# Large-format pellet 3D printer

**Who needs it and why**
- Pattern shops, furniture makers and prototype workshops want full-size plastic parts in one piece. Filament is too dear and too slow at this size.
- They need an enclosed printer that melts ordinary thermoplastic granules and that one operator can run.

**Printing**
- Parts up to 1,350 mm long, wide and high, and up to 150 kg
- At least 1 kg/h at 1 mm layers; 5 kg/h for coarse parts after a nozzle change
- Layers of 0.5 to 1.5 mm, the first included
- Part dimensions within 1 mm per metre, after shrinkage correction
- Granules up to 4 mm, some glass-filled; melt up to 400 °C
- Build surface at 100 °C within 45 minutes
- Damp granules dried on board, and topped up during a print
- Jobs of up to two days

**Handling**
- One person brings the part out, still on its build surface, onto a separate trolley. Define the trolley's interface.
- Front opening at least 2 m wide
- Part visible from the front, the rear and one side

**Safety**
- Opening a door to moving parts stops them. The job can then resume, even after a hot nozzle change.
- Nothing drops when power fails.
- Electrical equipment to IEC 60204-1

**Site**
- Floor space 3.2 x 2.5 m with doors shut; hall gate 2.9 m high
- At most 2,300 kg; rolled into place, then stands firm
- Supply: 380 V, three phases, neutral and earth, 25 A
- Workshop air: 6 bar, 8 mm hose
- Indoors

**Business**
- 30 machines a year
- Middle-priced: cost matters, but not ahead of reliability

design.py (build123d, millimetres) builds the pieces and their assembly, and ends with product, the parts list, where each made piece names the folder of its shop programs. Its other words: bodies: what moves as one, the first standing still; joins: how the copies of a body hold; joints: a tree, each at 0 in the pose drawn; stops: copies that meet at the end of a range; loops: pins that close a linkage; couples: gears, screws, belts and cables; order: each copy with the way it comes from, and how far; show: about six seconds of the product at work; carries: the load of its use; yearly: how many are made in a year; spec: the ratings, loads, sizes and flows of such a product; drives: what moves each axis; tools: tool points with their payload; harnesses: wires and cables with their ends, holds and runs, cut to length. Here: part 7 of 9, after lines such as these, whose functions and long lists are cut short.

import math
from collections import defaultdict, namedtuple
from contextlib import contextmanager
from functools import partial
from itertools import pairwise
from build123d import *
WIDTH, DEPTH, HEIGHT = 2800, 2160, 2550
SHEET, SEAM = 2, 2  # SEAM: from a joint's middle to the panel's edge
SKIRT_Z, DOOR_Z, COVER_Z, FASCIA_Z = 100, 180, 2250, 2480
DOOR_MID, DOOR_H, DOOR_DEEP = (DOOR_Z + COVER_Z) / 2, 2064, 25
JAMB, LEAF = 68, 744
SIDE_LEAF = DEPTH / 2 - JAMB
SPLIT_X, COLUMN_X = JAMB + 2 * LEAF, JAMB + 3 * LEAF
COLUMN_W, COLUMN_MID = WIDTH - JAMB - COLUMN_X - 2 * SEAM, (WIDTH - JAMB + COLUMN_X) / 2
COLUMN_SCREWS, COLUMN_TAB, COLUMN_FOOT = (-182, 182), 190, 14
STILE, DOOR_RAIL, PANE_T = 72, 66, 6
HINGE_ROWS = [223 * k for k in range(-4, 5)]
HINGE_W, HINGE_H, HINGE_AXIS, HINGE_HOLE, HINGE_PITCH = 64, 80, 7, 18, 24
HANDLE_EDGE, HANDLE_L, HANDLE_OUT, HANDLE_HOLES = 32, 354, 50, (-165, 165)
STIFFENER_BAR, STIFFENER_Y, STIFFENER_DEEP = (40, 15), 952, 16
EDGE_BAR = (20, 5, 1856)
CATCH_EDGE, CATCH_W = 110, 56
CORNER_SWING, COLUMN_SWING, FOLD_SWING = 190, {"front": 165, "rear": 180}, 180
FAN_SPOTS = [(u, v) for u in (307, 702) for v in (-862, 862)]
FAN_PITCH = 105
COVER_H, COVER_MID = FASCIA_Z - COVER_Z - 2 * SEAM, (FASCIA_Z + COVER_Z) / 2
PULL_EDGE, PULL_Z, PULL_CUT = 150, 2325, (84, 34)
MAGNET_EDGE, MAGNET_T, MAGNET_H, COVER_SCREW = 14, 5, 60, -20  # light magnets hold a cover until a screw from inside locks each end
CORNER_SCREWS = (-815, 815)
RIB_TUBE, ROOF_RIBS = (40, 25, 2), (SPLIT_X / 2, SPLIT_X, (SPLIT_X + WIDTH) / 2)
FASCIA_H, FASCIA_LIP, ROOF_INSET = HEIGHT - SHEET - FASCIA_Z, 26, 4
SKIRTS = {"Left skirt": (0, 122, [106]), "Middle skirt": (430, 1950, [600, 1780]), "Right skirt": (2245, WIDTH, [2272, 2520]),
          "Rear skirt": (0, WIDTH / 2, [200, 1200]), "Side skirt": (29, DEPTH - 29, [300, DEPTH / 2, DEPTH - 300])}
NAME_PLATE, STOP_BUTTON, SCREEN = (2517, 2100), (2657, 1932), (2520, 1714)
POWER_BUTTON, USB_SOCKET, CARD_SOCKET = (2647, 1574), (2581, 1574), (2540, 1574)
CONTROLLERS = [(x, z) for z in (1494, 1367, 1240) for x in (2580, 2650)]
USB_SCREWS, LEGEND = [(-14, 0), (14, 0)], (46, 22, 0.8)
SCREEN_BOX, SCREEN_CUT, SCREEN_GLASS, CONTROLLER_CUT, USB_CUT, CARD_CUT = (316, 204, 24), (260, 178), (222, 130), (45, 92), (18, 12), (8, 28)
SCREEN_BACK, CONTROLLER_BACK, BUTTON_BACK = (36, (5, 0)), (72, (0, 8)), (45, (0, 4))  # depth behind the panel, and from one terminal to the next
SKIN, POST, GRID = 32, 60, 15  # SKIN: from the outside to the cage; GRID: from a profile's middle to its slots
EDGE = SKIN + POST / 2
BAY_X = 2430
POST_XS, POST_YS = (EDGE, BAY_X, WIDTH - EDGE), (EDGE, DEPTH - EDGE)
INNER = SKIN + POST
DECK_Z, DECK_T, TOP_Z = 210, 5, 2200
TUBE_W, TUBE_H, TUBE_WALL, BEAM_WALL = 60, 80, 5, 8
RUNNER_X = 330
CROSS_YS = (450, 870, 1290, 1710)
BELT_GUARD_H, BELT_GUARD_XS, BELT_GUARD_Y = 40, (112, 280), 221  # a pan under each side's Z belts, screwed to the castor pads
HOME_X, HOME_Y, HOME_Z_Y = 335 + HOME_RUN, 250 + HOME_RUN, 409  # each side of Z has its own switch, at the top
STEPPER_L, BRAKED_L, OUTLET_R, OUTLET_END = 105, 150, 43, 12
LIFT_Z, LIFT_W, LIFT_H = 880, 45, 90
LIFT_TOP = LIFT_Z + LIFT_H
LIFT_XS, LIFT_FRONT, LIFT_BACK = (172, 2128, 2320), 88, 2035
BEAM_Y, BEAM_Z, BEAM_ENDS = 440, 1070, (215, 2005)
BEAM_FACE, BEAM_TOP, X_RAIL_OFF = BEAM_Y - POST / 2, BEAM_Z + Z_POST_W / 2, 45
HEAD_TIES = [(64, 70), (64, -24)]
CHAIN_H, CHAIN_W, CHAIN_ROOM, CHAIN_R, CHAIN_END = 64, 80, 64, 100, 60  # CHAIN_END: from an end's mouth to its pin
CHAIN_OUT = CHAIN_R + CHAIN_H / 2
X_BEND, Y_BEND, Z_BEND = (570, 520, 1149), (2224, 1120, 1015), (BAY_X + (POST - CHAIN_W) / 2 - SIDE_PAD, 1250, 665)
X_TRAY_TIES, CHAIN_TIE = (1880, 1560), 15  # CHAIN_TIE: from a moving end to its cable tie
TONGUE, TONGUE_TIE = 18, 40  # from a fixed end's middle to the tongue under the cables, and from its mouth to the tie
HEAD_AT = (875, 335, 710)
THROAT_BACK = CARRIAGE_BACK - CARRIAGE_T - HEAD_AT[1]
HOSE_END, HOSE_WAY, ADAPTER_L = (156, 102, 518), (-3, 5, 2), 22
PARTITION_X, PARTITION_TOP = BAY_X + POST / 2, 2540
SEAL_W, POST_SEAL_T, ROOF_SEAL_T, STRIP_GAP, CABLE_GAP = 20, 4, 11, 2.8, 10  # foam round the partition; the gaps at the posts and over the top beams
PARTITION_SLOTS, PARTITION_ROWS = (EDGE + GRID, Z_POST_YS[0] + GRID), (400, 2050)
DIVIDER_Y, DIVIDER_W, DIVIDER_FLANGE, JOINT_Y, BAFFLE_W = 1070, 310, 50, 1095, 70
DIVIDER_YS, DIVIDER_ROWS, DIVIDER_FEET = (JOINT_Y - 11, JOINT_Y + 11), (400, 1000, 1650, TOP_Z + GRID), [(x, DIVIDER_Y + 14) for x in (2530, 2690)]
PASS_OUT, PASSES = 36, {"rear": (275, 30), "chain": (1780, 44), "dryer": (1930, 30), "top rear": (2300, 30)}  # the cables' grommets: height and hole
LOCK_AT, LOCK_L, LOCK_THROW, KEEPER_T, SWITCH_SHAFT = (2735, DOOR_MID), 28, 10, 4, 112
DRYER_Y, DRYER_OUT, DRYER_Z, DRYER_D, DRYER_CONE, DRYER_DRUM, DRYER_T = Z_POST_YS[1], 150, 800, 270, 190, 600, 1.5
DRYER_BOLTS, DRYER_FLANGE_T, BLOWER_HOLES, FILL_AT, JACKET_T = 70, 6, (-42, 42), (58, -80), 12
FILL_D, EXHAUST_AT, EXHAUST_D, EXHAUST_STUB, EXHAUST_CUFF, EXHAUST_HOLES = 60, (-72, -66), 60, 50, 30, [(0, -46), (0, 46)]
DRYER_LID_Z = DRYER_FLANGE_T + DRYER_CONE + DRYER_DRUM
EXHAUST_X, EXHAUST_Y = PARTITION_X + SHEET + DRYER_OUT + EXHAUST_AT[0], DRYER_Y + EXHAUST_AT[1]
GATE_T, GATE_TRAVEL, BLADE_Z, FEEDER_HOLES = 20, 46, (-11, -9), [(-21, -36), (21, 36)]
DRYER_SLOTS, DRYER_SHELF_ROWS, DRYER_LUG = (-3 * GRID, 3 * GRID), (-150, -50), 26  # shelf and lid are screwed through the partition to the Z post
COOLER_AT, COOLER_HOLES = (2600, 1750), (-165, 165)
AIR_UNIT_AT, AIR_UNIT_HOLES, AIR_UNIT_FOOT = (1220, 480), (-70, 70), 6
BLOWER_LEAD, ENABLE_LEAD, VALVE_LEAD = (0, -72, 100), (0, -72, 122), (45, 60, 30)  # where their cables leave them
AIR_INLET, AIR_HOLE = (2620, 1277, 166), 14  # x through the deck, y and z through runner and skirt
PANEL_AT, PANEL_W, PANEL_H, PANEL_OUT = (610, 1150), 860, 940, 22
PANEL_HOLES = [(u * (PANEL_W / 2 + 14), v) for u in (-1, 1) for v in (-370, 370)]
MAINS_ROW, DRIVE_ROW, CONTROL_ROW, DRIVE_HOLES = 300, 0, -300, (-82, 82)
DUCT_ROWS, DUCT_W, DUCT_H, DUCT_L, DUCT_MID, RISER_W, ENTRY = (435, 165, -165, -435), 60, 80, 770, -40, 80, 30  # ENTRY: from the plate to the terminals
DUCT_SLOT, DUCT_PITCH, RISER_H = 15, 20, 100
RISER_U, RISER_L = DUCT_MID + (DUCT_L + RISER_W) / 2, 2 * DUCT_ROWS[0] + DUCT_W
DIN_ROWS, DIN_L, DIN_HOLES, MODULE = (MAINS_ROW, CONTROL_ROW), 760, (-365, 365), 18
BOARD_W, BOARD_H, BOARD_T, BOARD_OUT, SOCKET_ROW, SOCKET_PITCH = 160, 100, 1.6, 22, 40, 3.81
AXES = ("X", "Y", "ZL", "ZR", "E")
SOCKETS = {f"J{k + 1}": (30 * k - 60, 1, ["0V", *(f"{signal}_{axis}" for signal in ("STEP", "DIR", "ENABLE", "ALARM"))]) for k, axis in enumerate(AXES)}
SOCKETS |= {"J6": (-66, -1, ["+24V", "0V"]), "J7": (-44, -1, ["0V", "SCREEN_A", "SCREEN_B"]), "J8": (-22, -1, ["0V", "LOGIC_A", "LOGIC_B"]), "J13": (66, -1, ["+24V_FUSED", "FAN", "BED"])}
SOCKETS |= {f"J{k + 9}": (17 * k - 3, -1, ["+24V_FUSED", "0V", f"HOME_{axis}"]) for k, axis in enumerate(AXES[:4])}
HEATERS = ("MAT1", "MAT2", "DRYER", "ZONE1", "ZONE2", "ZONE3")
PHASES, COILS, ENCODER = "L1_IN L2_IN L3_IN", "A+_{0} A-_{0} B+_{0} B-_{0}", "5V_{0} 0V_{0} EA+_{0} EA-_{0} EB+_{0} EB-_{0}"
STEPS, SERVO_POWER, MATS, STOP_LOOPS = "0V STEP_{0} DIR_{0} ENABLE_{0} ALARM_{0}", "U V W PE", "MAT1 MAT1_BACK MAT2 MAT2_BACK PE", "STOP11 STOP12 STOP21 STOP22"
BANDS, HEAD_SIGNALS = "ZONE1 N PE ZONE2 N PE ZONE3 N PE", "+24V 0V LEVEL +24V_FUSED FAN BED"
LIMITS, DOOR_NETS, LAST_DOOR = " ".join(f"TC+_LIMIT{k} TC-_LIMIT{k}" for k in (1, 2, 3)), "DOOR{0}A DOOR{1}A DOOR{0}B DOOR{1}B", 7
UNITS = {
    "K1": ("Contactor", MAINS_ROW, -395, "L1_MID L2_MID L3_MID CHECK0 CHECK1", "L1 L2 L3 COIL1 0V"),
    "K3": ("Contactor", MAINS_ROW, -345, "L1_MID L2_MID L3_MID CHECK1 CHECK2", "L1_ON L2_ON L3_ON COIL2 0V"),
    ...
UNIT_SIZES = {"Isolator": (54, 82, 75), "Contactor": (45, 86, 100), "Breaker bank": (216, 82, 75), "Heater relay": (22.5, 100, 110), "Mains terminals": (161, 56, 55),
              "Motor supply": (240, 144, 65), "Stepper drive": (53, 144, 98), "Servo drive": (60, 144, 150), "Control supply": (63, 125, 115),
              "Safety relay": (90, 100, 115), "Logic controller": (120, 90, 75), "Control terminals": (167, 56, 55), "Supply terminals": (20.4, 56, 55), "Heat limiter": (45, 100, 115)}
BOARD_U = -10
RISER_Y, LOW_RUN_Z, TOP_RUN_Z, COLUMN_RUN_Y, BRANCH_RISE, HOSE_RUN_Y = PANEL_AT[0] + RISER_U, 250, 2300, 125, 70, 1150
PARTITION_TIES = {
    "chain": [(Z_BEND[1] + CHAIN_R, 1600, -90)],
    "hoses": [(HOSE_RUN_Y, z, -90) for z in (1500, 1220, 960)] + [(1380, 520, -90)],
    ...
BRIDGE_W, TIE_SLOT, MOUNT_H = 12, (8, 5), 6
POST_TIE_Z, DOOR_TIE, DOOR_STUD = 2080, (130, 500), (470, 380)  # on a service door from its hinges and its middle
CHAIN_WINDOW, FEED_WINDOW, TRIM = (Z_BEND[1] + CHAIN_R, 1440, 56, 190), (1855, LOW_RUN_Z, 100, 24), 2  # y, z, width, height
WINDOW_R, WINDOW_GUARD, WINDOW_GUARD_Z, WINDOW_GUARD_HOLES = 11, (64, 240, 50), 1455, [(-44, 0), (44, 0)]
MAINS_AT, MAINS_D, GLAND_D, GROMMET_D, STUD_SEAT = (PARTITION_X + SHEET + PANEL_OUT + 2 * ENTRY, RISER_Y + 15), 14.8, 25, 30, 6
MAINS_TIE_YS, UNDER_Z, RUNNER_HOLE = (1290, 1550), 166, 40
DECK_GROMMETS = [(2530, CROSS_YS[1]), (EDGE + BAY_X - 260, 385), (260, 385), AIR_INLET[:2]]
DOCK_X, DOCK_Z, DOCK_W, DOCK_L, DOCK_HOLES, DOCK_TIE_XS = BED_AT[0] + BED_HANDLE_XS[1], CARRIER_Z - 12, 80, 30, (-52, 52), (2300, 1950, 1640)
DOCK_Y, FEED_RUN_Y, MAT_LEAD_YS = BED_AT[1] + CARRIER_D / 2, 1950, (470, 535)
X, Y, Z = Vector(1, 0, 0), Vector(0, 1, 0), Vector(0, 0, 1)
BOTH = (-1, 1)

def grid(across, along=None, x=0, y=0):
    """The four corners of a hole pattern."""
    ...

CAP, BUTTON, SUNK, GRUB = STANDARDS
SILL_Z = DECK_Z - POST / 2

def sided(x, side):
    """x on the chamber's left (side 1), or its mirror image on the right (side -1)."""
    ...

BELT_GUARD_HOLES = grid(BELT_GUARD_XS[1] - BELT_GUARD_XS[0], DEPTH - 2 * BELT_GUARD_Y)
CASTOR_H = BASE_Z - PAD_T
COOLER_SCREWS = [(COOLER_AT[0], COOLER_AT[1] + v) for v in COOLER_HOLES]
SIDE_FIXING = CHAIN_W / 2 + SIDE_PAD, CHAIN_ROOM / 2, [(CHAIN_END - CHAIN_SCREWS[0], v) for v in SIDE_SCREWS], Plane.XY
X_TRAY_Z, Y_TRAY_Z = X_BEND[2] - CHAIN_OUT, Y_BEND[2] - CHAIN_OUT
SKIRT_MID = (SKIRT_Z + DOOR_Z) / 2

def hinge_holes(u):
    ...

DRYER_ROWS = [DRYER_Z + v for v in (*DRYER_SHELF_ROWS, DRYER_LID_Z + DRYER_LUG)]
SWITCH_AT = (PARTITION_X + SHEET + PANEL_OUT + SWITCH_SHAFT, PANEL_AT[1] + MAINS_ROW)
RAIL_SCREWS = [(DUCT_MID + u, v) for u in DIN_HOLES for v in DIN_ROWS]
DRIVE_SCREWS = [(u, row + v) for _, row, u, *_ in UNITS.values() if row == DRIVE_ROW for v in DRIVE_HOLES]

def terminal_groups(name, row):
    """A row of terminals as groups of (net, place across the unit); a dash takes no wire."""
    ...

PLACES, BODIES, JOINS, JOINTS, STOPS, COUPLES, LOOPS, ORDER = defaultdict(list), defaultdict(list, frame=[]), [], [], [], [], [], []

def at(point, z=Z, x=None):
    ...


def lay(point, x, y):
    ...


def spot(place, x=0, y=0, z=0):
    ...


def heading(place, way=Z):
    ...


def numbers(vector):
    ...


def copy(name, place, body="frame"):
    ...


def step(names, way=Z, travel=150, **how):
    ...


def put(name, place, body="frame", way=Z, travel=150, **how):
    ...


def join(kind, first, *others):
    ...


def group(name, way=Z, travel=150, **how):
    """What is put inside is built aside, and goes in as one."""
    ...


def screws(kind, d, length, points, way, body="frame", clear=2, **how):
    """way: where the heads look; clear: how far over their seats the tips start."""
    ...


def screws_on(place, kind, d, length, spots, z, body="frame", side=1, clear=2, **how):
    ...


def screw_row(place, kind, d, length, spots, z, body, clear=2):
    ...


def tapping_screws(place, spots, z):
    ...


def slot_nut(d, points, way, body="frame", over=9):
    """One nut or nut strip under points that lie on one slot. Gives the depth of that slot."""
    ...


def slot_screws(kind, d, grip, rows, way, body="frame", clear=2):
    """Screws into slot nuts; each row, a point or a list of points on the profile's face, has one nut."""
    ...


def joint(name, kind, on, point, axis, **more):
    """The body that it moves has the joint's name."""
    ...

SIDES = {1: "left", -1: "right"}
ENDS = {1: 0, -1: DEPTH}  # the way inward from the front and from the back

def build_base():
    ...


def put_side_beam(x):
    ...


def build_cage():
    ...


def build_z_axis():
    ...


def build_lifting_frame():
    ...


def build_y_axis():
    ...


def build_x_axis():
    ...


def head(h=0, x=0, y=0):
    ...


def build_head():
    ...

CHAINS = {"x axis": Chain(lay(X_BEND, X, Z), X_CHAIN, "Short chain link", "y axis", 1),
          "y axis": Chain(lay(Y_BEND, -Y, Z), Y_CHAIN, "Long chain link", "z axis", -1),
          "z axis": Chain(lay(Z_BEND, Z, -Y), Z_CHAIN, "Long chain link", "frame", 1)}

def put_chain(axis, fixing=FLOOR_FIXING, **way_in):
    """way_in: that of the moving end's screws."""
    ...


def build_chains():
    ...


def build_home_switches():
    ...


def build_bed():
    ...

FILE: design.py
def build_service_bay():
    face = PARTITION_X + SHEET
    for (e, y), name in zip(ENDS.items(), ("Front partition", "Rear partition")):
        with group(name.lower(), path=[[60, 0, 0], [0, 70 * e, 0], [0, 0, 2100]]):
            sheet = put(name, lay((PARTITION_X + SHEET / 2, y, DECK_Z), Y * e, Z))
            if e > 0:
                join("press", sheet, *step([copy("Clinch nut", at((PARTITION_X, PANEL_AT[0] + u, PANEL_AT[1] + v), -X)) for u, v in PANEL_HOLES], -X))
        slot_screws(BUTTON, 5, SHEET, [[(PARTITION_X, y + e * v, z) for z in PARTITION_ROWS] for v in PARTITION_SLOTS], X)
    for name, (y, z, *_) in (("Long edge trim", CHAIN_WINDOW), ("Short edge trim", FEED_WINDOW)):
        join("press", put(name, at((PARTITION_X + SHEET / 2, y, z), X), in_place="wound"), "Rear partition-1")
    put_chain("z axis", SIDE_FIXING, path=[[0, -20, 0], [0, 0, 600], [-WIDTH, 0, 0]])
    guard = at((face + WINDOW_GUARD[2], CHAIN_WINDOW[0], WINDOW_GUARD_Z), X)
    put("Window guard", guard, way=X)
    tapping_screws(guard, WINDOW_GUARD_HOLES, SHEET - WINDOW_GUARD[2])
    with group("divider", X, 400):
        divider = put("Bay divider", at((face, DIVIDER_Y, DECK_Z), -Y))
        eyes = [copy(f"{'Large' if name == 'chain' else 'Small'} wall grommet", at((face + PASS_OUT, DIVIDER_Y + SHEET / 2, z), Y)) for name, (z, _) in PASSES.items()]
        join("press", divider, *step(eyes, Y, 20))
        switch, lock = (at((x, DIVIDER_Y + SHEET, z), Y) for x, z in (SWITCH_AT, LOCK_AT))
        put("Main switch handle", switch, way=Y)
        bolt = step([copy("Lock bolt", lock, "cabinet lock"), copy("Lock body", lock)], Y)
        step([copy("Ring nut", place * Pos(0, 0, -SHEET - 5)) for place in (switch, lock)], -Y)
    joint("cabinet lock", "slide", "frame", lock.position, Y, range=[0, LOCK_THROW])
    STOPS.extend({"joint": "cabinet lock", "at": end, "between": bolt} for end in (0, LOCK_THROW))
    tapping_screws(at((face, 0, 0), X), [(y, z) for y in DIVIDER_YS for z in DIVIDER_ROWS[:-1]], SHEET)
    slot_screws(BUTTON, 5, 2 * SHEET, [[(PARTITION_X, y, DIVIDER_ROWS[-1]) for y in DIVIDER_YS]], X)
    screws(BUTTON, 6, 8, [(x, y, DECK_Z + SHEET) for x, y in DIVIDER_FEET], Z)
    put_side_beam(POST_XS[2])
    shelf = at((face + DRYER_OUT, DRYER_Y, DRYER_Z))
    put("Dryer shelf", shelf, way=X)
    for u in DRYER_SLOTS:
        slot_nut(5, [Vector(PARTITION_X, DRYER_Y + u, z) for z in DRYER_ROWS], X)
    screws(CAP, 5, 14, [(face + 5, DRYER_Y + u, z) for u in DRYER_SLOTS for z in DRYER_ROWS[:-1]], X)
    drum_z, top = DRYER_LID_Z - DRYER_DRUM, shelf * Pos(0, 0, DRYER_LID_Z)
    with group("dryer", X, 400):
        lid = put("Dryer lid", top)
        pipe = put("Hot air pipe", shelf * Pos(0, 0, drum_z), way=-Z)
        join("weld", pipe, lid, put("Spreader cone", shelf * Pos(0, 0, drum_z) * Rot(180, 0, 0), way=-Z))
        drum = put("Dryer drum", shelf * Pos(0, 0, drum_z), way=-Z, travel=700)
        cone = put("Dryer cone", shelf * Pos(0, 0, DRYER_FLANGE_T), way=-Z)
        join("weld", drum, lid, cone)
        join("weld", put("Dryer flange", shelf * Pos(0, 0, DRYER_FLANGE_T / 2), way=-Z), cone)
        join("weld", lid, put("Filler funnel", top * Pos(*FILL_AT, 3)), put("Exhaust stub", top * Pos(*EXHAUST_AT, 3)))
        put("Dryer blower", top * Pos(0, 0, 3), way=Y)
        screws_on(top, CAP, 5, 10, [(u, 0) for u in BLOWER_HOLES], 8)
        join("press", put("Filler plug", top * Pos(*FILL_AT, 3 + DRYER_T), travel=75), lid)
        join("glue", put("Dryer jacket", shelf * Pos(0, 0, drum_z), in_place="wound"), drum)
        join("snap", put("Dryer door", shelf * Pos(0, 0, drum_z), way=X), drum)
    screws(CAP, 5, 12, [(face + 3, DRYER_Y + u, DRYER_ROWS[-1]) for u in DRYER_SLOTS], X)
    gate = step([copy("Gate body", shelf * Pos(0, 0, -5)), copy("Gate blade", shelf * Pos(0, 0, -5), "dryer gate")], -Z)
    screws_on(shelf, CAP, 6, 25, grid(DRYER_BOLTS), 2 - GATE_T, side=-1, path=[[0, 0, -50], [400, 0, 0]])
    joint("dryer gate", "slide", "frame", spot(shelf, GATE_TRAVEL, 0, -5 - GATE_T / 2), -X, range=[0, GATE_TRAVEL])
    STOPS.extend({"joint": "dryer gate", "at": end, "between": gate[::-1]} for end in (0, GATE_TRAVEL))
    put("Venturi feeder", shelf * Pos(0, 0, -5 - GATE_T), way=-Z, travel=100)
    screws_on(shelf, CAP, 6, 16, FEEDER_HOLES, -11 - GATE_T, side=-1)
    air = at((face, *AIR_UNIT_AT), X)
    put("Air unit", air, way=X)
    tapping_screws(air, [(u, 0) for u in AIR_UNIT_HOLES], AIR_UNIT_FOOT)
    put("Water cooler", at((*COOLER_AT, DECK_Z)), way=X, travel=400)
    screws(BUTTON, 6, 8, [(x, y, DECK_Z + 3) for x, y in COOLER_SCREWS], Z)


PANEL = at((PARTITION_X + SHEET + PANEL_OUT, *PANEL_AT), X)
TAGGED = {}


def build_panel():
    with group("mounting plate", path=[[40, 0, 0], [0, -45, 0], [400, 0, 0]]):
        base = put("Mounting plate", PANEL)
        rails = step([copy("Din rail", PANEL * Pos(DUCT_MID, v)) for v in DIN_ROWS], X)
        tapping_screws(PANEL, RAIL_SCREWS, 1)
        join("glue", base, put("Riser duct", PANEL * Pos(RISER_U, 0) * Rot(0, 0, 90), way=X), *step([copy("Wiring duct", PANEL * Pos(DUCT_MID, v)) for v in DUCT_ROWS], X))
        TAGGED.update({tag: copy(name, PANEL * Pos(u, row)) for tag, (name, row, u, *_) in UNITS.items()})
        step(list(TAGGED.values()), X)
        tapping_screws(PANEL, DRIVE_SCREWS, 3)
        for rail, row in zip(rails, DIN_ROWS):
            JOINS.extend([TAGGED[tag], rail, "snap"] for tag, unit in UNITS.items() if unit[1] == row)
        carrier = put("Board carrier", PANEL * Pos(BOARD_U, CONTROL_ROW), way=X)
        join("snap", carrier, rails[1])
        join("snap", put("Motion board", PANEL * Pos(BOARD_U, CONTROL_ROW, BOARD_OUT), way=X), carrier)
    screws_on(PANEL, BUTTON, 5, 8, PANEL_HOLES, SHEET - PANEL_OUT)


WALLS = {"front": (Vector(0, 0, 0), X, -Y), "rear": (Y * DEPTH, X, Y), "left": (Vector(0, 0, 0), Y, -X), "right": (X * WIDTH, Y, X)}
CORNERS = [((0, 0), X, Y), ((0, DEPTH), -Y, X), ((WIDTH, 0), Y, -X), ((WIDTH, DEPTH), -X, -Y)]


def wall(name, u, z, way=None):
    """A place on the outside, u along x or y; upright, or with its own x running that way along the wall."""
    origin, along, out = WALLS[name]
    return at(origin + along * u + Z * z, out, along * way if way else Z.cross(out))


def build_skin():
    skirts = [(name, wall("front", sum(SKIRTS[name][:2]) / 2, SKIRT_MID)) for name in ("Left skirt", "Middle skirt", "Right skirt")]
    skirts += [("Rear skirt", wall("rear", k * WIDTH / 4, SKIRT_MID)) for k in (1, 3)] + [("Side skirt", wall(side, DEPTH / 2, SKIRT_MID)) for side in SIDES.values()]
    for name, place in skirts:
        start, end, spots = SKIRTS[name]
        put(name, place, way=heading(place))
        row = [(u - (start + end) / 2, SILL_Z + GRID - SKIRT_MID) for u in spots]
        if name == "Side skirt":
            screws_on(place, BUTTON, 5, 8, [(u, v - 2) for u, v in row], SHEET - SKIN)
        else:
            slot_screws(BUTTON, 5, SHEET, [[spot(place, u, v, -SKIN) for u, v in row]], heading(place))
    join("press", put("Skirt grommet", wall("right", *AIR_INLET[1:]) * Pos(0, 0, -SHEET / 2), way=X, travel=20), "Side skirt-2")
    for k, (e, y) in enumerate(ENDS.items(), 1):
        join("snap", put("Slot tie block", at((POST_XS[2] + GRID, y + e * INNER, POST_TIE_Z), Y * e, -Z), way=Y * e, travel=20), f"Post-{3 * k}")
    for k, (corner, first, second) in enumerate(CORNERS):
        place = lay((*corner, DOOR_MID), *((first, second) if k < 3 else (second, first)))
        put("Left corner cover" if k < 2 else "Right corner cover", place, way=-(first + second).normalized())
        for a, b in ((first, second), (second, first)):
            slot_screws(BUTTON, 5, SHEET, [[place.position + a * (EDGE + GRID) + b * SKIN + Z * v for v in CORNER_SCREWS]], -b)


def build_columns():
    def front(place, out=0):
        return wall("front", *place) * Pos(0, 0, out)

    def with_nuts(name, side):
        panel = put(name, wall(side, COLUMN_MID, DOOR_MID))
        join("weld", panel, *step([copy("Weld nut", wall(side, COLUMN_MID + u, TOP_Z + POST / 2) * Pos(0, 0, SHEET - SKIN)) for u in COLUMN_SCREWS],
                                  path=[[0, 0, -30], numbers(WALLS[side][2] * -50)]))
        seat, out = wall(side, BAY_X, DOOR_MID), WALLS[side][2]
        swing = {"at": numbers(seat.position + Z * (DOOR_H / 2) - out * SHEET), "axis": numbers(Z.cross(out)), "angle": 1}  # its top is hooked under the column's lip
        join("weld", panel, put(f"{side.capitalize()} closing strip", seat, turn=swing, path=[[0, 0, -30], numbers(out * -150)]))  # stitch welds
        return panel

    for (e, y), post in zip(ENDS.items(), ("Post-2", "Post-5")):
        join("glue", put("Post seal", at((BAY_X, y + e * SKIN, TOP_Z + GRID), Y * -e, -Z), way=Y * -e), post)
    with group("control column", -Y):
        column = with_nuts("Control column", "front")
        box = put("Screen box", front(SCREEN, SCREEN_BOX[2]), way=-Y)
        join("weld", column, box, put("Earth stud", at((COLUMN_MID + 40, SHEET, STOP_BUTTON[1]), Y, -Z), way=Y))
        join("glue", put("Name plate", front(NAME_PLATE), way=-Y), column)
        join("snap", step([copy(name, front(SCREEN, SCREEN_BOX[2])) for name in ("Screen case", "Screen glass")], -Y)[0], box)
        for names, place in ((("Stop guard", "Stop mushroom"), STOP_BUTTON), (("Power button body", "Power button cap"), POWER_BUTTON)):
            step([copy(name, front(place)) for name in names], -Y)
            put("Ring nut", front(place, -SHEET - 5), way=Y)
        join("glue", put("Legend plates", front(USB_SOCKET), way=-Y), column)
        put("Usb socket", front(USB_SOCKET), way=Y)
        screw_row(front(USB_SOCKET), BUTTON, 3, 8, USB_SCREWS, 0, "frame")
        for name, place in [("Card socket", CARD_SOCKET), *[("Heat controller", c) for c in CONTROLLERS]]:
            join("snap", put(name, front(place), way=-Y), column)
    with group("rear column", Y):
        with_nuts("Rear column", "rear")
    for e, y in ENDS.items():
        for u in COLUMN_SCREWS:
            screws(CAP, 5, 70, [(COLUMN_MID + u, y + e * INNER, TOP_Z + POST / 2)], Y * e, path=[[0, 80 * e, 0], [0, 0, -150]])
            put("Tapping screw", at((COLUMN_MID + u, y + e * COLUMN_FOOT, DOOR_Z + SHEET)), path=[[0, 0, 300], [0, 110 * e, 0]])


def build_hood():
    mullions = [(side, DEPTH / 2 if side in SIDES.values() else SPLIT_X) for side in WALLS]
    with group("hood", travel=400):
        roofs = []
        for s, x, name, edge, ends in zip(SIDES, (0, WIDTH), ("Left roof", "Right roof"), ("Long fascia", "Short fascia"), (CORNERS[:2], CORNERS[2:])):
            roofs.append(put(name, at((x, DEPTH / 2, HEIGHT - SHEET / 2), Z, X * s)))
            channels = step([copy(edge, lay((x, y, FASCIA_Z + FASCIA_H / 2), X * s, Y * e)) for e, y in ENDS.items()], -Z)
            join("weld", roofs[-1], *channels, put("Side fascia", lay((x, 0, FASCIA_Z + FASCIA_H / 2), Y, X * s), way=-Z))
            join("weld", roofs[-1], *step([copy("Hood corner", lay((*corner, COVER_Z), a, b)) for corner, a, b in ends], -Z))
        for x, rib in zip(ROOF_RIBS, step([copy("Roof rib", at((x, DEPTH / 2, HEIGHT - SHEET - RIB_TUBE[1] / 2), Z, Y)) for x in ROOF_RIBS], -Z)):
            join("weld", rib, *roofs[x > SPLIT_X:1 + (x >= SPLIT_X)])
        for side, u in mullions:
            join("weld", roofs[side == "right"], put("Hood mullion", wall(side, u, COVER_MID) * Pos(0, 0, -SKIN), way=-Z))
        join("weld", put("Hood baffle", at((WIDTH - SKIN, DIVIDER_Y + 2 * SHEET, COVER_MID), -Y), way=-Y), "Hood mullion-4")
        for e, y in ENDS.items():
            join("weld", roofs[1], put("Hood closer", lay((PARTITION_X + SHEET / 2, y, COVER_MID), X * e, Y * e), way=Y * e))
        seals = (("Roof seal", (PARTITION_X, EDGE), Y), ("Divider seal", (PARTITION_X + SEAL_W / 2, DIVIDER_Y), X))
        join("glue", roofs[1], *[put(name, at((*start, HEIGHT - SHEET), -Z, along), way=-Z) for name, start, along in seals])
        join("glue", put("Fascia filler", at((WIDTH - SKIN / 2, DEPTH / 2, FASCIA_Z + FASCIA_H / 2), Y), path=[[0, 60, 0], [-150, 0, 0]]), "Side fascia-2")
    for side, middle in mullions:
        row = [middle] if side in SIDES.values() else [EDGE + GRID, middle, WIDTH - EDGE - GRID]
        slot_screws(BUTTON, 5, SHEET, [[spot(wall(side, u, TOP_Z + 3 * GRID), 0, 0, -SKIN) for u in row]], WALLS[side][2])
    outlet = at((EXHAUST_X, EXHAUST_Y, HEIGHT - SHEET))
    join("clamp", put("Exhaust duct", outlet, in_place="threaded"), "Exhaust stub-1")
    screws_on(outlet, BUTTON, 5, 8, EXHAUST_HOLES, SHEET)
    for side, middle in mullions:
        out, (far, *names) = WALLS[side][2], (DEPTH, "Side cover", "Side cover") if side in SIDES.values() else (WIDTH, "Long cover", "Short cover")
        seats = (("Corner magnet", JAMB + MAGNET_EDGE), ("Mullion magnet", middle), ("Corner magnet", far - JAMB - MAGNET_EDGE))
        magnets = step([copy(name, wall(side, u, COVER_MID) * Pos(0, 0, SHEET - SKIN)) for name, u in seats], out)
        for name, (a, b), pair in zip(names, pairwise((JAMB, middle, far - JAMB)), pairwise(magnets)):
            cover = put(name, wall(side, (a + b) / 2, COVER_MID), way=out)
            join("magnet", cover, *pair)
            for pull in step([copy("Recessed pull", wall(side, u, PULL_Z)) for u in (a + PULL_EDGE, b - PULL_EDGE)], out):
                join("snap", pull, cover)
        for s, ends in ((1, (JAMB, middle)), (-1, (middle, far - JAMB))):
            way_in = {} if side in SIDES.values() else {"path": [numbers(out * -16), [120 * s, 0, 0], numbers(out * -120), [0, 0, -400]]}
            screws(BUTTON, 5, 12, [spot(wall(side, u + s * MAGNET_EDGE, COVER_MID + COVER_SCREW), 0, 0, -SKIN) for u in ends], -out, **way_in)


def hang_leaf(body, name, place, pitch, swing, on="frame", **more):
    out, folds, latched = heading(place), on != "frame", name != "Jamb leaf"
    locked = "cabinet lock" in more.get("after", {})
    with group(body, path=[numbers(out * 150)], **({"aside": {"Lock bolt-1": [0, LOCK_THROW, 0]}} if locked else {})):
        leaf = put(name, place, body)
        if name == "Service door":
            for part, (u, v), along in (("Tie bridge", DOOR_TIE, -Z), ("Earth stud", DOOR_STUD, heading(place, -X))):
                join("weld", put(part, at(spot(place, u, 0, -SHEET) + Z * v, -out, along), body, -out), leaf)
            if locked:
                join("weld", put("Lock keeper", at((LOCK_AT[0], DIVIDER_Y - LOCK_L - KEEPER_T / 2, LOCK_AT[1]), -Y), body, -out), leaf)
            for u, v in FAN_SPOTS:
                put("Bay fan", place * Pos(u, v, -SHEET - 25), body, -out)
                put("Fan grille", place * Pos(u, v), body, out)
            screw_row(place, BUTTON, 4, 20, [s for u, v in FAN_SPOTS for s in grid(FAN_PITCH, x=u, y=v)], 7, body, 10)
        else:
            join("glue", put("Door pane" if pitch == LEAF else "Side pane", place * Pos(0, 0, -SHEET - PANE_T), body, -out), leaf)  # structural glazing tape
            beads = [at(spot(place, pitch / 2, s * (DOOR_H / 2 - SHEET), -SHEET), -out, heading(place, X) * s) for s in BOTH]
            join("glue", leaf, *step([copy("Glazing bead", bead, body) for bead in beads], -out, 40))
        if name == "Front fold leaf":
            put("Edge bar", place * Pos(pitch - HINGE_HOLE, 0, -SHEET - EDGE_BAR[1] / 2), body, -out)
            screw_row(place, BUTTON, 5, 8, hinge_holes(pitch - HINGE_HOLE), 0, body)
        if latched:
            grip = place * Pos(HANDLE_EDGE if folds else pitch - HANDLE_EDGE, 0)
            put("Door handle", grip, body, out)
            screws_on(grip, BUTTON, 6, 10, [(0, v) for v in HANDLE_HOLES], -SHEET, body, -1)
        if folds:
            v = STIFFENER_Y * round(heading(place, Y).Z)
            put("Leaf stiffener", place * Pos(pitch / 2, v, -STIFFENER_DEEP), body, -out)
            for s in BOTH:
                screws(BUTTON, 4, 10, [spot(place, pitch / 2 + s * (pitch / 2 - SEAM), v, 2 - STIFFENER_DEEP)], heading(place, X) * s, body)
    line = place * Pos(0, 0, -DOOR_DEEP) * Rot(180, 0, 0) if folds else place
    moves = [heading(line) * 20, heading(line, X) * (pitch + 150)][:1 + folds]
    step([copy(half, line * Pos(0, v), owner) for v in HINGE_ROWS for half, owner in (("Hinge pin half", on), ("Hinge eye half", body))], path=[numbers(m) for m in moves])
    joint(body, "hinge", on, spot(line, 0, 0, HINGE_AXIS), heading(line, -Y), range=[0, swing], **more)


DOOR_LOOP = {"right": "Side beam-3", "rear": "Top beam-2", "left": "Side beam-1", "front": "Top beam-1"}  # the catches' contacts are in series along these beams


def build_doors():
    for side in DOOR_LOOP:
        seats = [wall(side, DEPTH / 2 if side in SIDES.values() else SPLIT_X, TOP_Z + GRID) * Pos(s * CATCH_EDGE, 0, -SKIN) for s in BOTH]
        step([copy(name, seat) for name, seat in zip(("Door catch", "Dryer catch" if side == "right" else "Door catch"), seats)], WALLS[side][2])
        slot_screws(CAP, 5, 8, [[seat.position for seat in seats]], WALLS[side][2])
    for (e, y), side in zip(ENDS.items(), ("front", "rear")):
        hang_leaf(f"{side} service door", "Service door", wall("right", y + e * JAMB, DOOR_MID, e), SIDE_LEAF, CORNER_SWING, **({"after": {"cabinet lock": LOCK_THROW}} if e > 0 else {}))
    for (e, y), side in zip(ENDS.items(), ("front", "rear")):
        hang_leaf(f"{side} left door", "Jamb leaf", wall(side, JAMB, DOOR_MID, 1), LEAF, CORNER_SWING)
        hang_leaf(f"{side} fold", f"{side.capitalize()} fold leaf", wall(side, JAMB + LEAF, DOOR_MID, 1), LEAF, FOLD_SWING, f"{side} left door", after={f"{side} left door": 100})
        hang_leaf(f"{side} right door", "Single leaf", wall(side, COLUMN_X, DOOR_MID, -1), LEAF, COLUMN_SWING[side])
        hang_leaf(f"{side} side door", "Side leaf", wall("left", y + e * JAMB, DOOR_MID, e), SIDE_LEAF, CORNER_SWING)

def build_belt_guards():
    """Last, over the Z motors' cables."""
    for s in SIDES:
        pan = at((sided(sum(BELT_GUARD_XS) / 2, s), DEPTH / 2, CASTOR_H - SHEET), -Z)
        put("Belt guard", pan, path=[[0, 0, -49], [-220 * s, 0, 0]])
        screws_on(pan, BUTTON, 6, 12, BELT_GUARD_HOLES, 0)


for build in (build_base, build_cage, build_z_axis, build_lifting_frame, build_y_axis, build_x_axis, build_head, build_chains, build_home_switches,
              build_bed, build_service_bay, build_panel, build_skin, build_hood, build_columns, build_doors, build_belt_guards):
    build()


# ================================================================ wiring
HARNESSES, TERMINALS, TAKEN = [], {}, defaultdict(int)  # each end's nets from pin 1 on; the wires on each pin
Station = namedtuple("Station", "point way name", defaults=[None])  # way: onward along the run
STIFF = {"ferrule": 5, "screw": 2, "spade 2.8": 12, "ring M6": 11, "USB-A": 24, "Mini-Fit 2x5": 14, "Micro-Fit 2x9": 9}  # from a terminal to where its wire can bend
CORE_COLOURS, NET_COLOURS = ("brown", "black", "grey", "white", "pink", "violet", "red", "orange", "yellow"), {"PE": "green-yellow", "N": "blue"}


def harness(name, **words):
    HARNESSES.append({"name": name, **words, "ends": {}, "holds": {}, "runs": [], "wires": [], "cables": []})


def via(point, way):
    return Station(Vector(point), way.normalized())


def back(station):
    return station._replace(way=-station.way)


def hold(point, way, name=None, **how):
    """Without a tie or a clip it is a loose breakout."""
    holds = HARNESSES[-1]["holds"]
    station = via(point, way)._replace(name=name or f"h{len(holds) + 1}")
    holds[station.name] = {**how, "at": numbers(point), "along": numbers(station.way)}
    return station


def stick(on, point, way):
    """A self-adhesive tie mount."""
    return hold(point, way, by="tape", on=on)


def end(name, on, by, point, out, nets="", row=None, **words):
    """row: from one terminal to the next."""
    point, TERMINALS[name] = Vector(point), nets.split()
    if row is not None:
        words["pins"] = {str(k + 1): numbers(point + row * (k - nets.count(" ") / 2)) for k in range(len(TERMINALS[name]))}
    HARNESSES[-1]["ends"][name] = {**({"on": on} if on else {}), "by": by, "at": numbers(point), "out": numbers(out), **words}
    return Station(point + out * STIFF.get(by, 0), -out, name)


def place_of(name):
    piece, number = name.rsplit("-", 1)
    return PLACES[piece][int(number) - 1]


def end_on(name, on, by, point, out, nets="", row=None, **words):
    """An end whose place and ways are given in its piece's own frame."""
    place = place_of(on)
    return end(name, on, by, spot(place, *point), heading(place, out), nets, None if row is None else heading(place, row), **words)


def route(start, *stations, **words):
    """A run from hold to hold, in even bends through the stations."""
    run, points, length = [start.name], [], 0
    for a, b in zip((start, *stations), stations):
        reach = (b.point - a.point).length / (3 * math.cos(math.radians(a.way.get_angle(b.way)) / 4) ** 2)
        curve = Edge.make_bezier(a.point, a.point + a.way * reach, b.point - b.way * reach, b.point)
        points += [numbers(curve.position_at(k / 4)) for k in range(1, 5)]
        length += curve.length
        if b.name:
            run, points, length = [*run, math.ceil(length + 0.5), *points[:-1], b.name], [], 0
    HARNESSES[-1]["runs"].append({"via": run, **words})
    return stations[-1]


def chain_ends(axis, d, tow):
    """The ties at an energy chain's fixed and moving end, with the run between them; d: the bundle's size."""
    place, runs, *_ = CHAINS[f"{axis.lower()} axis"]
    way, radii = heading(place, X), (CHAIN_R + TONGUE - d / 2, CHAIN_OUT - d / 2)
    fixed = hold(spot(place, runs[1] + TONGUE_TIE, -radii[0]), -way, tie=f"Chain fixed end-{'XYZ'.index(axis) + 1}")
    moving = hold(spot(place, runs[0] + CHAIN_TIE, radii[1]), way, f"{axis} tow", tie=tow)
    HARNESSES[-1]["runs"].append({"via": [fixed.name, round(sum(runs) + TONGUE_TIE + CHAIN_TIE + math.pi * sum(radii) / 2), moving.name], "chain": True})
    return fixed, moving


def terminal(tag, net):
    """The unit's terminal of this net that has the fewest wires so far, as (end, pin)."""
    found = min(((name, str(k + 1)) for name, nets in TERMINALS.items() if f"{name} ".startswith(f"{tag} ") for k in range(len(nets)) if nets[k] == net), key=lambda pin: TAKEN[pin])
    TAKEN[found] += 1
    return found


def wire(nets, size, amps, *tags):
    """For each net, single wires from unit to unit."""
    for net in nets.split():
        pins = [".".join(terminal(tag, net)) for tag in tags]
        HARNESSES[-1]["wires"] += [[net, a, b, size.format(NET_COLOURS.get(net, "black")), amps * (net != "PE")] for a, b in zip(pins, pins[1:])]


def cable(kind, d, first, second, nets, amps):
    pins = [(net, terminal(first, net), terminal(second, net)) for net in nets.split()]
    cores = [[net, a[1], b[1], NET_COLOURS.get(net, colour), amps * (net != "PE")] for (net, a, b), colour in zip(pins, CORE_COLOURS)]
    HARNESSES[-1]["cables"].append({"kind": kind, "d": d, "from": pins[0][1][0], "to": pins[0][2][0], "cores": cores})


def daisy_chain(kind, d, nets, amps, *tags):
    for first, second in zip(tags, tags[1:]):
        cable(kind, d, first, second, nets, amps)


def hose(colour, d, first, second):
    HARNESSES[-1]["cables"].append({"kind": f"{colour} PU hose {d}x{round(0.8 * d)}", "d": d, "from": first, "to": second})


MAINS_WIRE, CONTROL_WIRE = {mm2: f"{mm2} mm2 600 V {{}}" for mm2 in (0.75, 1.5, 2.5, 4, 6, 10)}, "0.75 mm2 dark blue"
TWIN, TWIN_D, LOOP, LOOP_D, PROBE = "2x0.5 cable", 5, "4x0.25 cable", 4.6, "TC+_{0} TC-_{0}"
TIE_PITCH, CORNER_TIE, UNDER_MULLION = 350, 160, 135  # along the top beams
HEAD_PLUGS = {"heater": ("Mini-Fit 2x5", (475, 68, -4), BANDS), "signal": ("Micro-Fit 2x9", (383, 69, 26), " ".join([HEAD_SIGNALS, *map(PROBE.format, HEATERS[3:]), LIMITS]))}
BAY_FANS = ((2, 4, 3, 1), (5, 7, 8, 6))  # on each service door, in the order of their cable
FORKS, DROP_R = range(-260, 341, 100), 40  # where wires leave the bundle in a duct, and their bend into its slots


def on_panel(u, v):
    return spot(PANEL, u, v, ENTRY)


def partition_ties(name, *sizes):
    """sizes: the bundle's at each tie; the last holds for the rest."""
    return [hold((PARTITION_X + SHEET + sizes[:k][-1] / 2, y, z), Y.rotate(Axis.X, slope), tie="Front partition-1" if y < DEPTH / 2 else "Rear partition-1")
            for k, (y, z, slope) in enumerate(PARTITION_TIES[name], 1)]


def through_divider(name):
    return via((PARTITION_X + SHEET + PASS_OUT, DIVIDER_Y + SHEET / 2, PASSES[name][0]), Y)


def mount_tie(on, d):
    """A tie round a bundle of d on a tie block or bridge."""
    return hold(spot(place_of(on), 0, 0, MOUNT_H + d / 2), heading(place_of(on), X), tie=on)


def earth_ring(name, number):
    return end_on(name, f"Earth stud-{number}", "ring M6", (0, 0, STUD_SEAT), X, "PE")


def back_end(name, on, nets, deep, row):
    return end_on(name, on, "ferrule", (0, 0, -deep), -Z, nets, Vector(row))


def motor_end(axis, on, length, more=""):
    return end_on(f"M{axis}", on, "screw", (OUTLET_R, 0, OUTLET_END - length), X, f"{COILS} {ENCODER} {more}".format(axis), pitch=1)


def home_end(axis):
    switch = f"{'Z home' if 'Z' in axis else 'Home'} switch-{AXES.index(axis) % 2 + 1}"
    return end_on(f"home {axis}", switch, "lead", (-12, 0, 14), -X, f"+24V_FUSED 0V HOME_{axis}")


GROUPS = {f"{tag} {word} {k}": (row, side, u + (pins[0][1] + pins[-1][1]) / 2, tag, pins) for tag, (name, row, u, *rows) in UNITS.items()
          for side, word, nets in zip((1, -1), ("upper", "lower"), rows) for k, pins in enumerate(terminal_groups(name, nets), 1)}
INLETS = {"Q1 upper 1": 0, "X0 upper 1": 12}  # how much higher their loop is laid: the earth core lets go last


def unit_end(name):
    row, side, u, tag, pins = GROUPS[name]
    mouth, pitch = on_panel(u, row + side * UNIT_SIZES[UNITS[tag][0]][1] / 2), (pins[-1][1] - pins[0][1]) / max(len(pins) - 1, 1)
    return end(name, TAGGED[tag], "ferrule", mouth, Z * side, " ".join(net for net, _ in pins), Y * pitch)


def lay_ducts():
    """Each group of terminals drops into the duct beside it. Gives the ways out, at the riser's top and foot."""
    drops = defaultdict(list)
    for name, (row, side, u, *_) in GROUPS.items():
        if name not in INLETS:
            drops[row, side].append((u, unit_end(name)))
    for socket, (u, side, TERMINALS[socket]) in SOCKETS.items():
        HARNESSES[-1]["ends"][socket] = {"board": "Motion board-1", "ref": socket, "exit": numbers(Z * side), "keyed": "coding pins"}
        drops[CONTROL_ROW, side].append((BOARD_U + u, Station(spot(PANEL, BOARD_U + u, CONTROL_ROW + side * (SOCKET_ROW + 6), BOARD_OUT + 16), Z * -side, socket)))
    mouths = [hold(on_panel(RISER_U + 12, v - math.copysign(50, v)), Z * v) for v in DUCT_ROWS]
    top, foot = (hold(on_panel(RISER_U, s * RISER_L / 2), Z * s) for s in (1, -1))
    route(back(foot), back(mouths[3]), back(mouths[2]), mouths[1], mouths[0], top, **{"in": "Riser duct-1"})
    for k, (v, mouth) in enumerate(zip(DUCT_ROWS, mouths), 1):
        forks, lane = defaultdict(list), v + math.copysign(10, v) * (abs(v) > MAINS_ROW)
        for (row, side), ends in drops.items():
            for u, station in ends * (0 < side * (v - row) < MAINS_ROW):
                slot = min(DUCT_PITCH * round(u / DUCT_PITCH), FORKS[-1] - DROP_R)
                forks[next(fork for fork in FORKS if fork >= slot + DROP_R)].append((slot, station))
        trunk = {u: hold(on_panel(u, lane), -Y) for u in sorted(forks, reverse=True)}
        first, *rest = trunk.values()
        route(route(mouth, first), *rest, **{"in": f"Wiring duct-{k}"})
        for u, fork in trunk.items():
            for slot, station in forks[u]:
                turn = slot + DROP_R
                route(fork, *[via(on_panel(turn, lane), -Y)] * (turn < u), via(on_panel(slot, v) + station.way * (DUCT_W / 2), station.way), station)
    return top, foot


def lay_column(start):
    trunk, ties = route(start, *partition_ties("column", 27.5), cover="spiral"), partition_ties("controllers", 20, 16.5)
    branches = [hold((PARTITION_X + 22, COLUMN_RUN_Y, z + BRANCH_RISE), -Z) for _, z in (POWER_BUTTON, *CONTROLLERS[:4:2])] + ties[1:]
    route(trunk, *branches[:2], ties[0], *branches[2:], cover="ties")
    for k, (heater, (x, z)) in enumerate(zip(HEATERS, CONTROLLERS)):
        if not k % 2:
            fork = route(branches[1 + k // 2], hold((x - 45, COLUMN_RUN_Y + 10, z), X))
        route(fork, back_end(f"P{k + 1}", f"Heat controller-{k + 1}", f"CONTROL_L N HEAT+_{heater} HEAT-_{heater} {PROBE.format(heater)} HOT{k} HOT{k + 1} HEAT_A HEAT_B", *CONTROLLER_BACK))
    upper = route(trunk, *partition_ties("stop", 6))
    for tie, name, on, (x, z), nets in ((branches[0], "start", "Power button body-1", POWER_BUTTON, "START1 START2 LAMP 0V"), (upper, "stop", "Stop guard-1", STOP_BUTTON, STOP_LOOPS)):
        route(tie, via((x - 90, COLUMN_RUN_Y, z), X), back_end(name, on, nets, *BUTTON_BACK), cover="ties")
    route(trunk, back_end("screen", "Screen case-1", "+24V 0V 0V SCREEN_A SCREEN_B", *SCREEN_BACK))
    route(trunk, via((2530, 50, 1830), Z - Y / 2), earth_ring("column earth", 3))


def lay_floor(start):
    """Earth, air valve, cooler and bed; under the deck the Z motors."""
    down, rear = partition_ties("down", 27), partition_ties("rear", 19.5, 19.5, 17)
    route(start, *down, through_divider("rear"), *rear, cover="ties")
    route(rear[0], via((2475, 1315, 340), Z), stick("Rear partition-1", (PARTITION_X + SHEET + TWIN_D / 2, 1335, 520), Z), via((2485, 1305, 610), -Y),
          end_on("valve", "Air unit-1", "screw", VALVE_LEAD, Y, "VALVE 0V", pitch=2))
    route(down[1], via((2505, 965, 260), X - Z * 2), earth_ring("frame earth", 1))
    route(rear[1], end_on("cooler", "Water cooler-1", "screw", (-75, -150, 120), -Y, "COOLER_L N PE HOT7 HOT8", pitch=2))
    route(rear[2], via((PARTITION_X, *FEED_WINDOW[:2]), Y - X / 2), *[hold((x, FEED_RUN_Y, DECK_Z + 8), -X, tie="Deck-1") for x in DOCK_TIE_XS],
          end_on("dock", "Bed socket-1", "screw", (0, DOCK_L, DOCK_Z - DECK_Z), Y, BED_NETS, X * 4))
    grommets = [Vector(x, y, DECK_Z - DECK_T / 2) for x, y in DECK_GROMMETS]
    fork = route(down[1], via(grommets[0] + (15, 20, 80), -Z - Y / 2), via(grommets[0], -Z - X / 2), via((PARTITION_X, CROSS_YS[1], UNDER_Z), -X), hold((2330, CROSS_YS[1], UNDER_Z), -X),
                 cover="ties")
    for s, axis, k, eye in ((-1, "ZR", 2, grommets[1]), (1, "ZL", 1, grommets[2])):
        side = sided(RUNNER_X - TUBE_W / 2, s)
        across = [] if s < 0 else [via((side, CROSS_YS[1], UNDER_Z), -X), stick("Deck-1", (side - 100, CROSS_YS[1], DECK_Z - DECK_T - 6), -X), via((135, 790, 185), -Y)]
        above = route(fork, *across, stick(f"Base runner-{k + 1}", (side - 6 * s, 580, UNDER_Z), -Y),
                      via((eye.X, 455, UNDER_Z), -Y), via(eye, Z - Y / 2), hold(eye + (0, -6, 20), Z - Y / 5), cover="ties")
        route(above, motor_end(axis, f"Z motor case-{k}", BRAKED_L, "BRAKE 0V"), cover="braid")


def catch_end(k, s):
    """Where the door loop enters (s = -1) or leaves catch k; each of its two channels has a return core."""
    return end_on(f"door {k} {'out' if s > 0 else 'in'}", f"Door catch-{k}", "screw", (s * CATCH_W / 2, 0, LOOP_D / 2), X * s, DOOR_NETS.format(k - (s < 0), LAST_DOOR), pitch=1.5)


def catch_seat(k):
    """The place of catch k, and the beam that it is on."""
    return place_of(f"Door catch-{k}"), list(DOOR_LOOP.values())[k // 2]


def between_catches(k):
    place, beam = catch_seat(k)
    return [catch_end(k, 1), stick(beam, spot(place, CATCH_EDGE, 9, LOOP_D / 2), heading(place, X)), catch_end(k + 1, -1)]


def along_beam(k, s, skip=0):
    """The stations from the cage's corner to catch k (s = -1), or from that catch on to the next corner; skip: how far they first keep to the beam's side."""
    place, beam = catch_seat(k)
    way, top = heading(place, X), POST - GRID + LOOP_D / 2
    far = max((Vector(corner) - place.position).dot(way * s) for corner, *_ in CORNERS) - CORNER_TIE
    near = CORNER_TIE + skip
    count = math.ceil((far - near) / TIE_PITCH)
    side = [stick(beam, spot(place, s * CATCH_EDGE, 9, LOOP_D / 2), way)] if skip else []
    ties = [stick(beam, spot(place, s * (near + (far - near) * n / count), top, -POST / 2), way) for n in range(count + 1)]
    return [catch_end(k, s), *side, via(spot(place, s * (95 + skip), top - 8, LOOP_D / 2), way + Z * (0.7 * s)), *ties][::s]


def lay_z_homes(start):
    """Over the front top beam, through the partition's notch, and back along both side beams."""
    top, lane = TOP_Z + POST + 4, EDGE + 7
    fork = route(start, via((PARTITION_X + 45, lane + 35, top + 18), -Y), stick("Top beam-1", (PARTITION_X - 12, lane, top), -X))
    across = [stick("Top beam-1", (x, lane, top - 1.5), -X) for x in range(2260, CORNER_TIE - 1, -TIE_PITCH)]
    for k, (s, axis, ties) in enumerate(zip(SIDES, AXES[2:], (across, [via((BAY_X - 22, lane + 50, top), Y)])), 1):
        route(fork, *ties, stick(f"Side beam-{k}", (sided(lane, s), HOME_Z_Y - 170, top - 1.5), Y), via((sided(INNER + 12, s), HOME_Z_Y - 40, top + 30), Y), home_end(axis))


def lay_top(start):
    """Dryer, the Z home switches, the first door contact, and the service doors' fans and earths."""
    up, top = partition_ties("up", 20, 15.5), TOP_Z + POST + 5
    route(start, *up, cover="ties")
    route(up[0], through_divider("dryer"), *partition_ties("dryer", 14.5), end_on("dryer", "Dryer blower-1", "screw", BLOWER_LEAD, -Y, f"DRYER_L DRYER N PE {PROBE.format('DRYER')}", pitch=2))
    for k, ((e, y), name) in enumerate(zip(ENDS.items(), ("top front", "top rear")), 1):
        last = route(up[1], *([through_divider(name)] if name in PASSES else []), *partition_ties(name, 11.5 + 1.5 * e), cover="ties")
        fork = route(last, stick(f"Top beam-{k}", (2560, y + e * EDGE, top), X), cover="ties")
        if e > 0:
            route(fork, via((WIDTH - CORNER_TIE, EDGE, top), X), *along_beam(1, -1))
            lay_z_homes(last)

        def on_door(u, v, way):
            return stick(f"Service door-{k}", (WIDTH - SHEET - 4, y + e * (JAMB + u), DOOR_MID + v), way)
        middle = (FAN_SPOTS[0][0] + FAN_SPOTS[-1][0]) / 2
        door = route(fork, via((2625, y + e * INNER, top + 5), X + Y * e), via((2675, y + e * 135, TOP_Z), X / 3 - Z), mount_tie(f"Slot tie block-{k}", 11),
                     via((2660, y + e * 220, 1880), -Z), mount_tie(f"Tie bridge-{k}", 11), on_door(300, DOOR_STUD[1], Y * e), cover="spiral")
        route(door, earth_ring(f"door earth {k}", 3 + k))
        fans = []
        for n in BAY_FANS[k - 1]:
            hub = spot(place_of(f"Bay fan-{n}"), 0, 0, 15)
            inward = Y * math.copysign(1, y + e * (JAMB + middle) - hub.Y)
            fans.append(end(f"bay fan {n}", f"Bay fan-{n}", "spade 2.8", hub + inward * 60 + Z * math.copysign(40, DOOR_MID - hub.Z), inward, "+24V 0V", Z * 8))
        route(door, on_door(middle - 30, 680, Z), fans[0])
        route(back(fans[0]), fans[1])
        route(back(fans[1]), *[on_door(middle + 30, v, -Z) for v in range(680, -681, -340)], fans[2])
        route(back(fans[2]), fans[3])


def lay_gantry(start):
    """Through the three energy chains. Gives the moving end of the last."""
    wall, hoses = partition_ties("chain", 42)[0], partition_ties("hoses", 33, 33, 33, 16)
    route(back(wall), via((2480, 1250, 1690), -Y), *hoses)
    route(hoses[2], end_on("pellets in", "Venturi feeder-1", "fitting", (0, -80, -65), -Y))
    for name, x in (("cooler out", -40), ("cooler in", 40)):
        route(hoses[3], end_on(name, "Water cooler-1", "fitting", (x, -170, 60), -Y))
    fixed, lift = chain_ends("Z", 42, "Z tow bracket-1")
    route(start, through_divider("chain"), via((2500, 1170, 1790), Y), wall, via(wall.point + (1, 0, -60), -Z), fixed, cover="ties")
    route(lift, via((2370, 1190, 1055), Y - X), *[stick("Lift side beam-3", (LIFT_XS[2] - 13, y, LIFT_TOP + 6), Y) for y in (1420, 1820)], motor_end("Y", "Stepper case-1", STEPPER_L))
    over = route(lift, via((2410, 1040, 1065), -Y), via((2405, 810, 1025), -Y - Z / 4), stick("Lift side beam-3", (LIFT_XS[2] - 13, 700, LIFT_TOP + 20.5), -X), cover="ties")
    route(over, *[stick("Lift side beam-2", (LIFT_XS[1] + LIFT_W / 2 + 2, y, LIFT_Z + LIFT_H / 2), -Y) for y in (590, HOME_Y + 76)], via((LIFT_XS[1], HOME_Y + 11, LIFT_Z - 20), -X), home_end("Y"))
    fixed, beam = chain_ends("Y", 40.5, "Y tow arm-1")
    route(over, via((2210, 795, 940), Y - Z / 3), fixed, cover="ties")
    fork = route(beam, via((2215, 230, 1220), Z), via((2190, 385, 1310), Y - X / 5), hold((2160, 540, 1190), -Z), cover="ties")
    route(fork, motor_end("X", "Stepper case-2", STEPPER_L))
    route(fork, via((2060, 490, 1140), -X), *[stick("X beam-1", (x, BEAM_Y + 25, BEAM_TOP + 2), -X) for x in range(1840, 400, -350)], via((HOME_X + 25, 478, BEAM_TOP + 12), -X), home_end("X"))
    fixed, carriage = chain_ends("X", 38.5, "X tow bracket-1")
    route(fork, via((2070, 540, 1080), -X - Z / 3), *[hold((x, X_BEND[1], X_TRAY_Z + 19.5), -X, tie="X chain tray-1") for x in X_TRAY_TIES], fixed, cover="ties")
    return carriage


def head_plug(name, side):
    """One half of a plug pair at which the head comes off: the carriage's (side 1) or the head's (-1)."""
    kind, place, nets = HEAD_PLUGS[name]
    own, other = [("Machine", f"{name} socket"), ("Head", f"{name} plug")][::side]
    return end(own[1], None, kind, head(*place), Z * side, nets, mates=".".join(other), body="x axis")


def carriage_tie(k):
    u, v = HEAD_TIES[k]
    return hold(head(BEAM_Z + v - HEAD_AT[2], u + 3, THROAT_BACK - 8), -Z, tie="Carriage plate-1")


def lay_carriage(start):
    route(start, end_on("pellets out", "Hose adapter-1", "fitting", (0, 0, ADAPTER_L), Z))
    fork = route(start, hold(head(545, 96, 118), -Y))
    route(fork, end_on("ME", "Servo case-1", "lead", (0, 37, 55), -Z, f"{SERVO_POWER} {ENCODER}".format("E")))
    route(fork, via(head(545, 10, 62), -X), via(head(480, -47, 24), -Z), end_on("throat out", "Coolant elbow-1", "fitting", (20, 0, 12), X))
    route(fork, via(head(460, 50, 22), -Z), end_on("throat in", "Coolant elbow-2", "fitting", (20, 0, 12), X))
    route(fork, head_plug("heater", 1))
    route(fork, carriage_tie(0), head_plug("signal", 1))
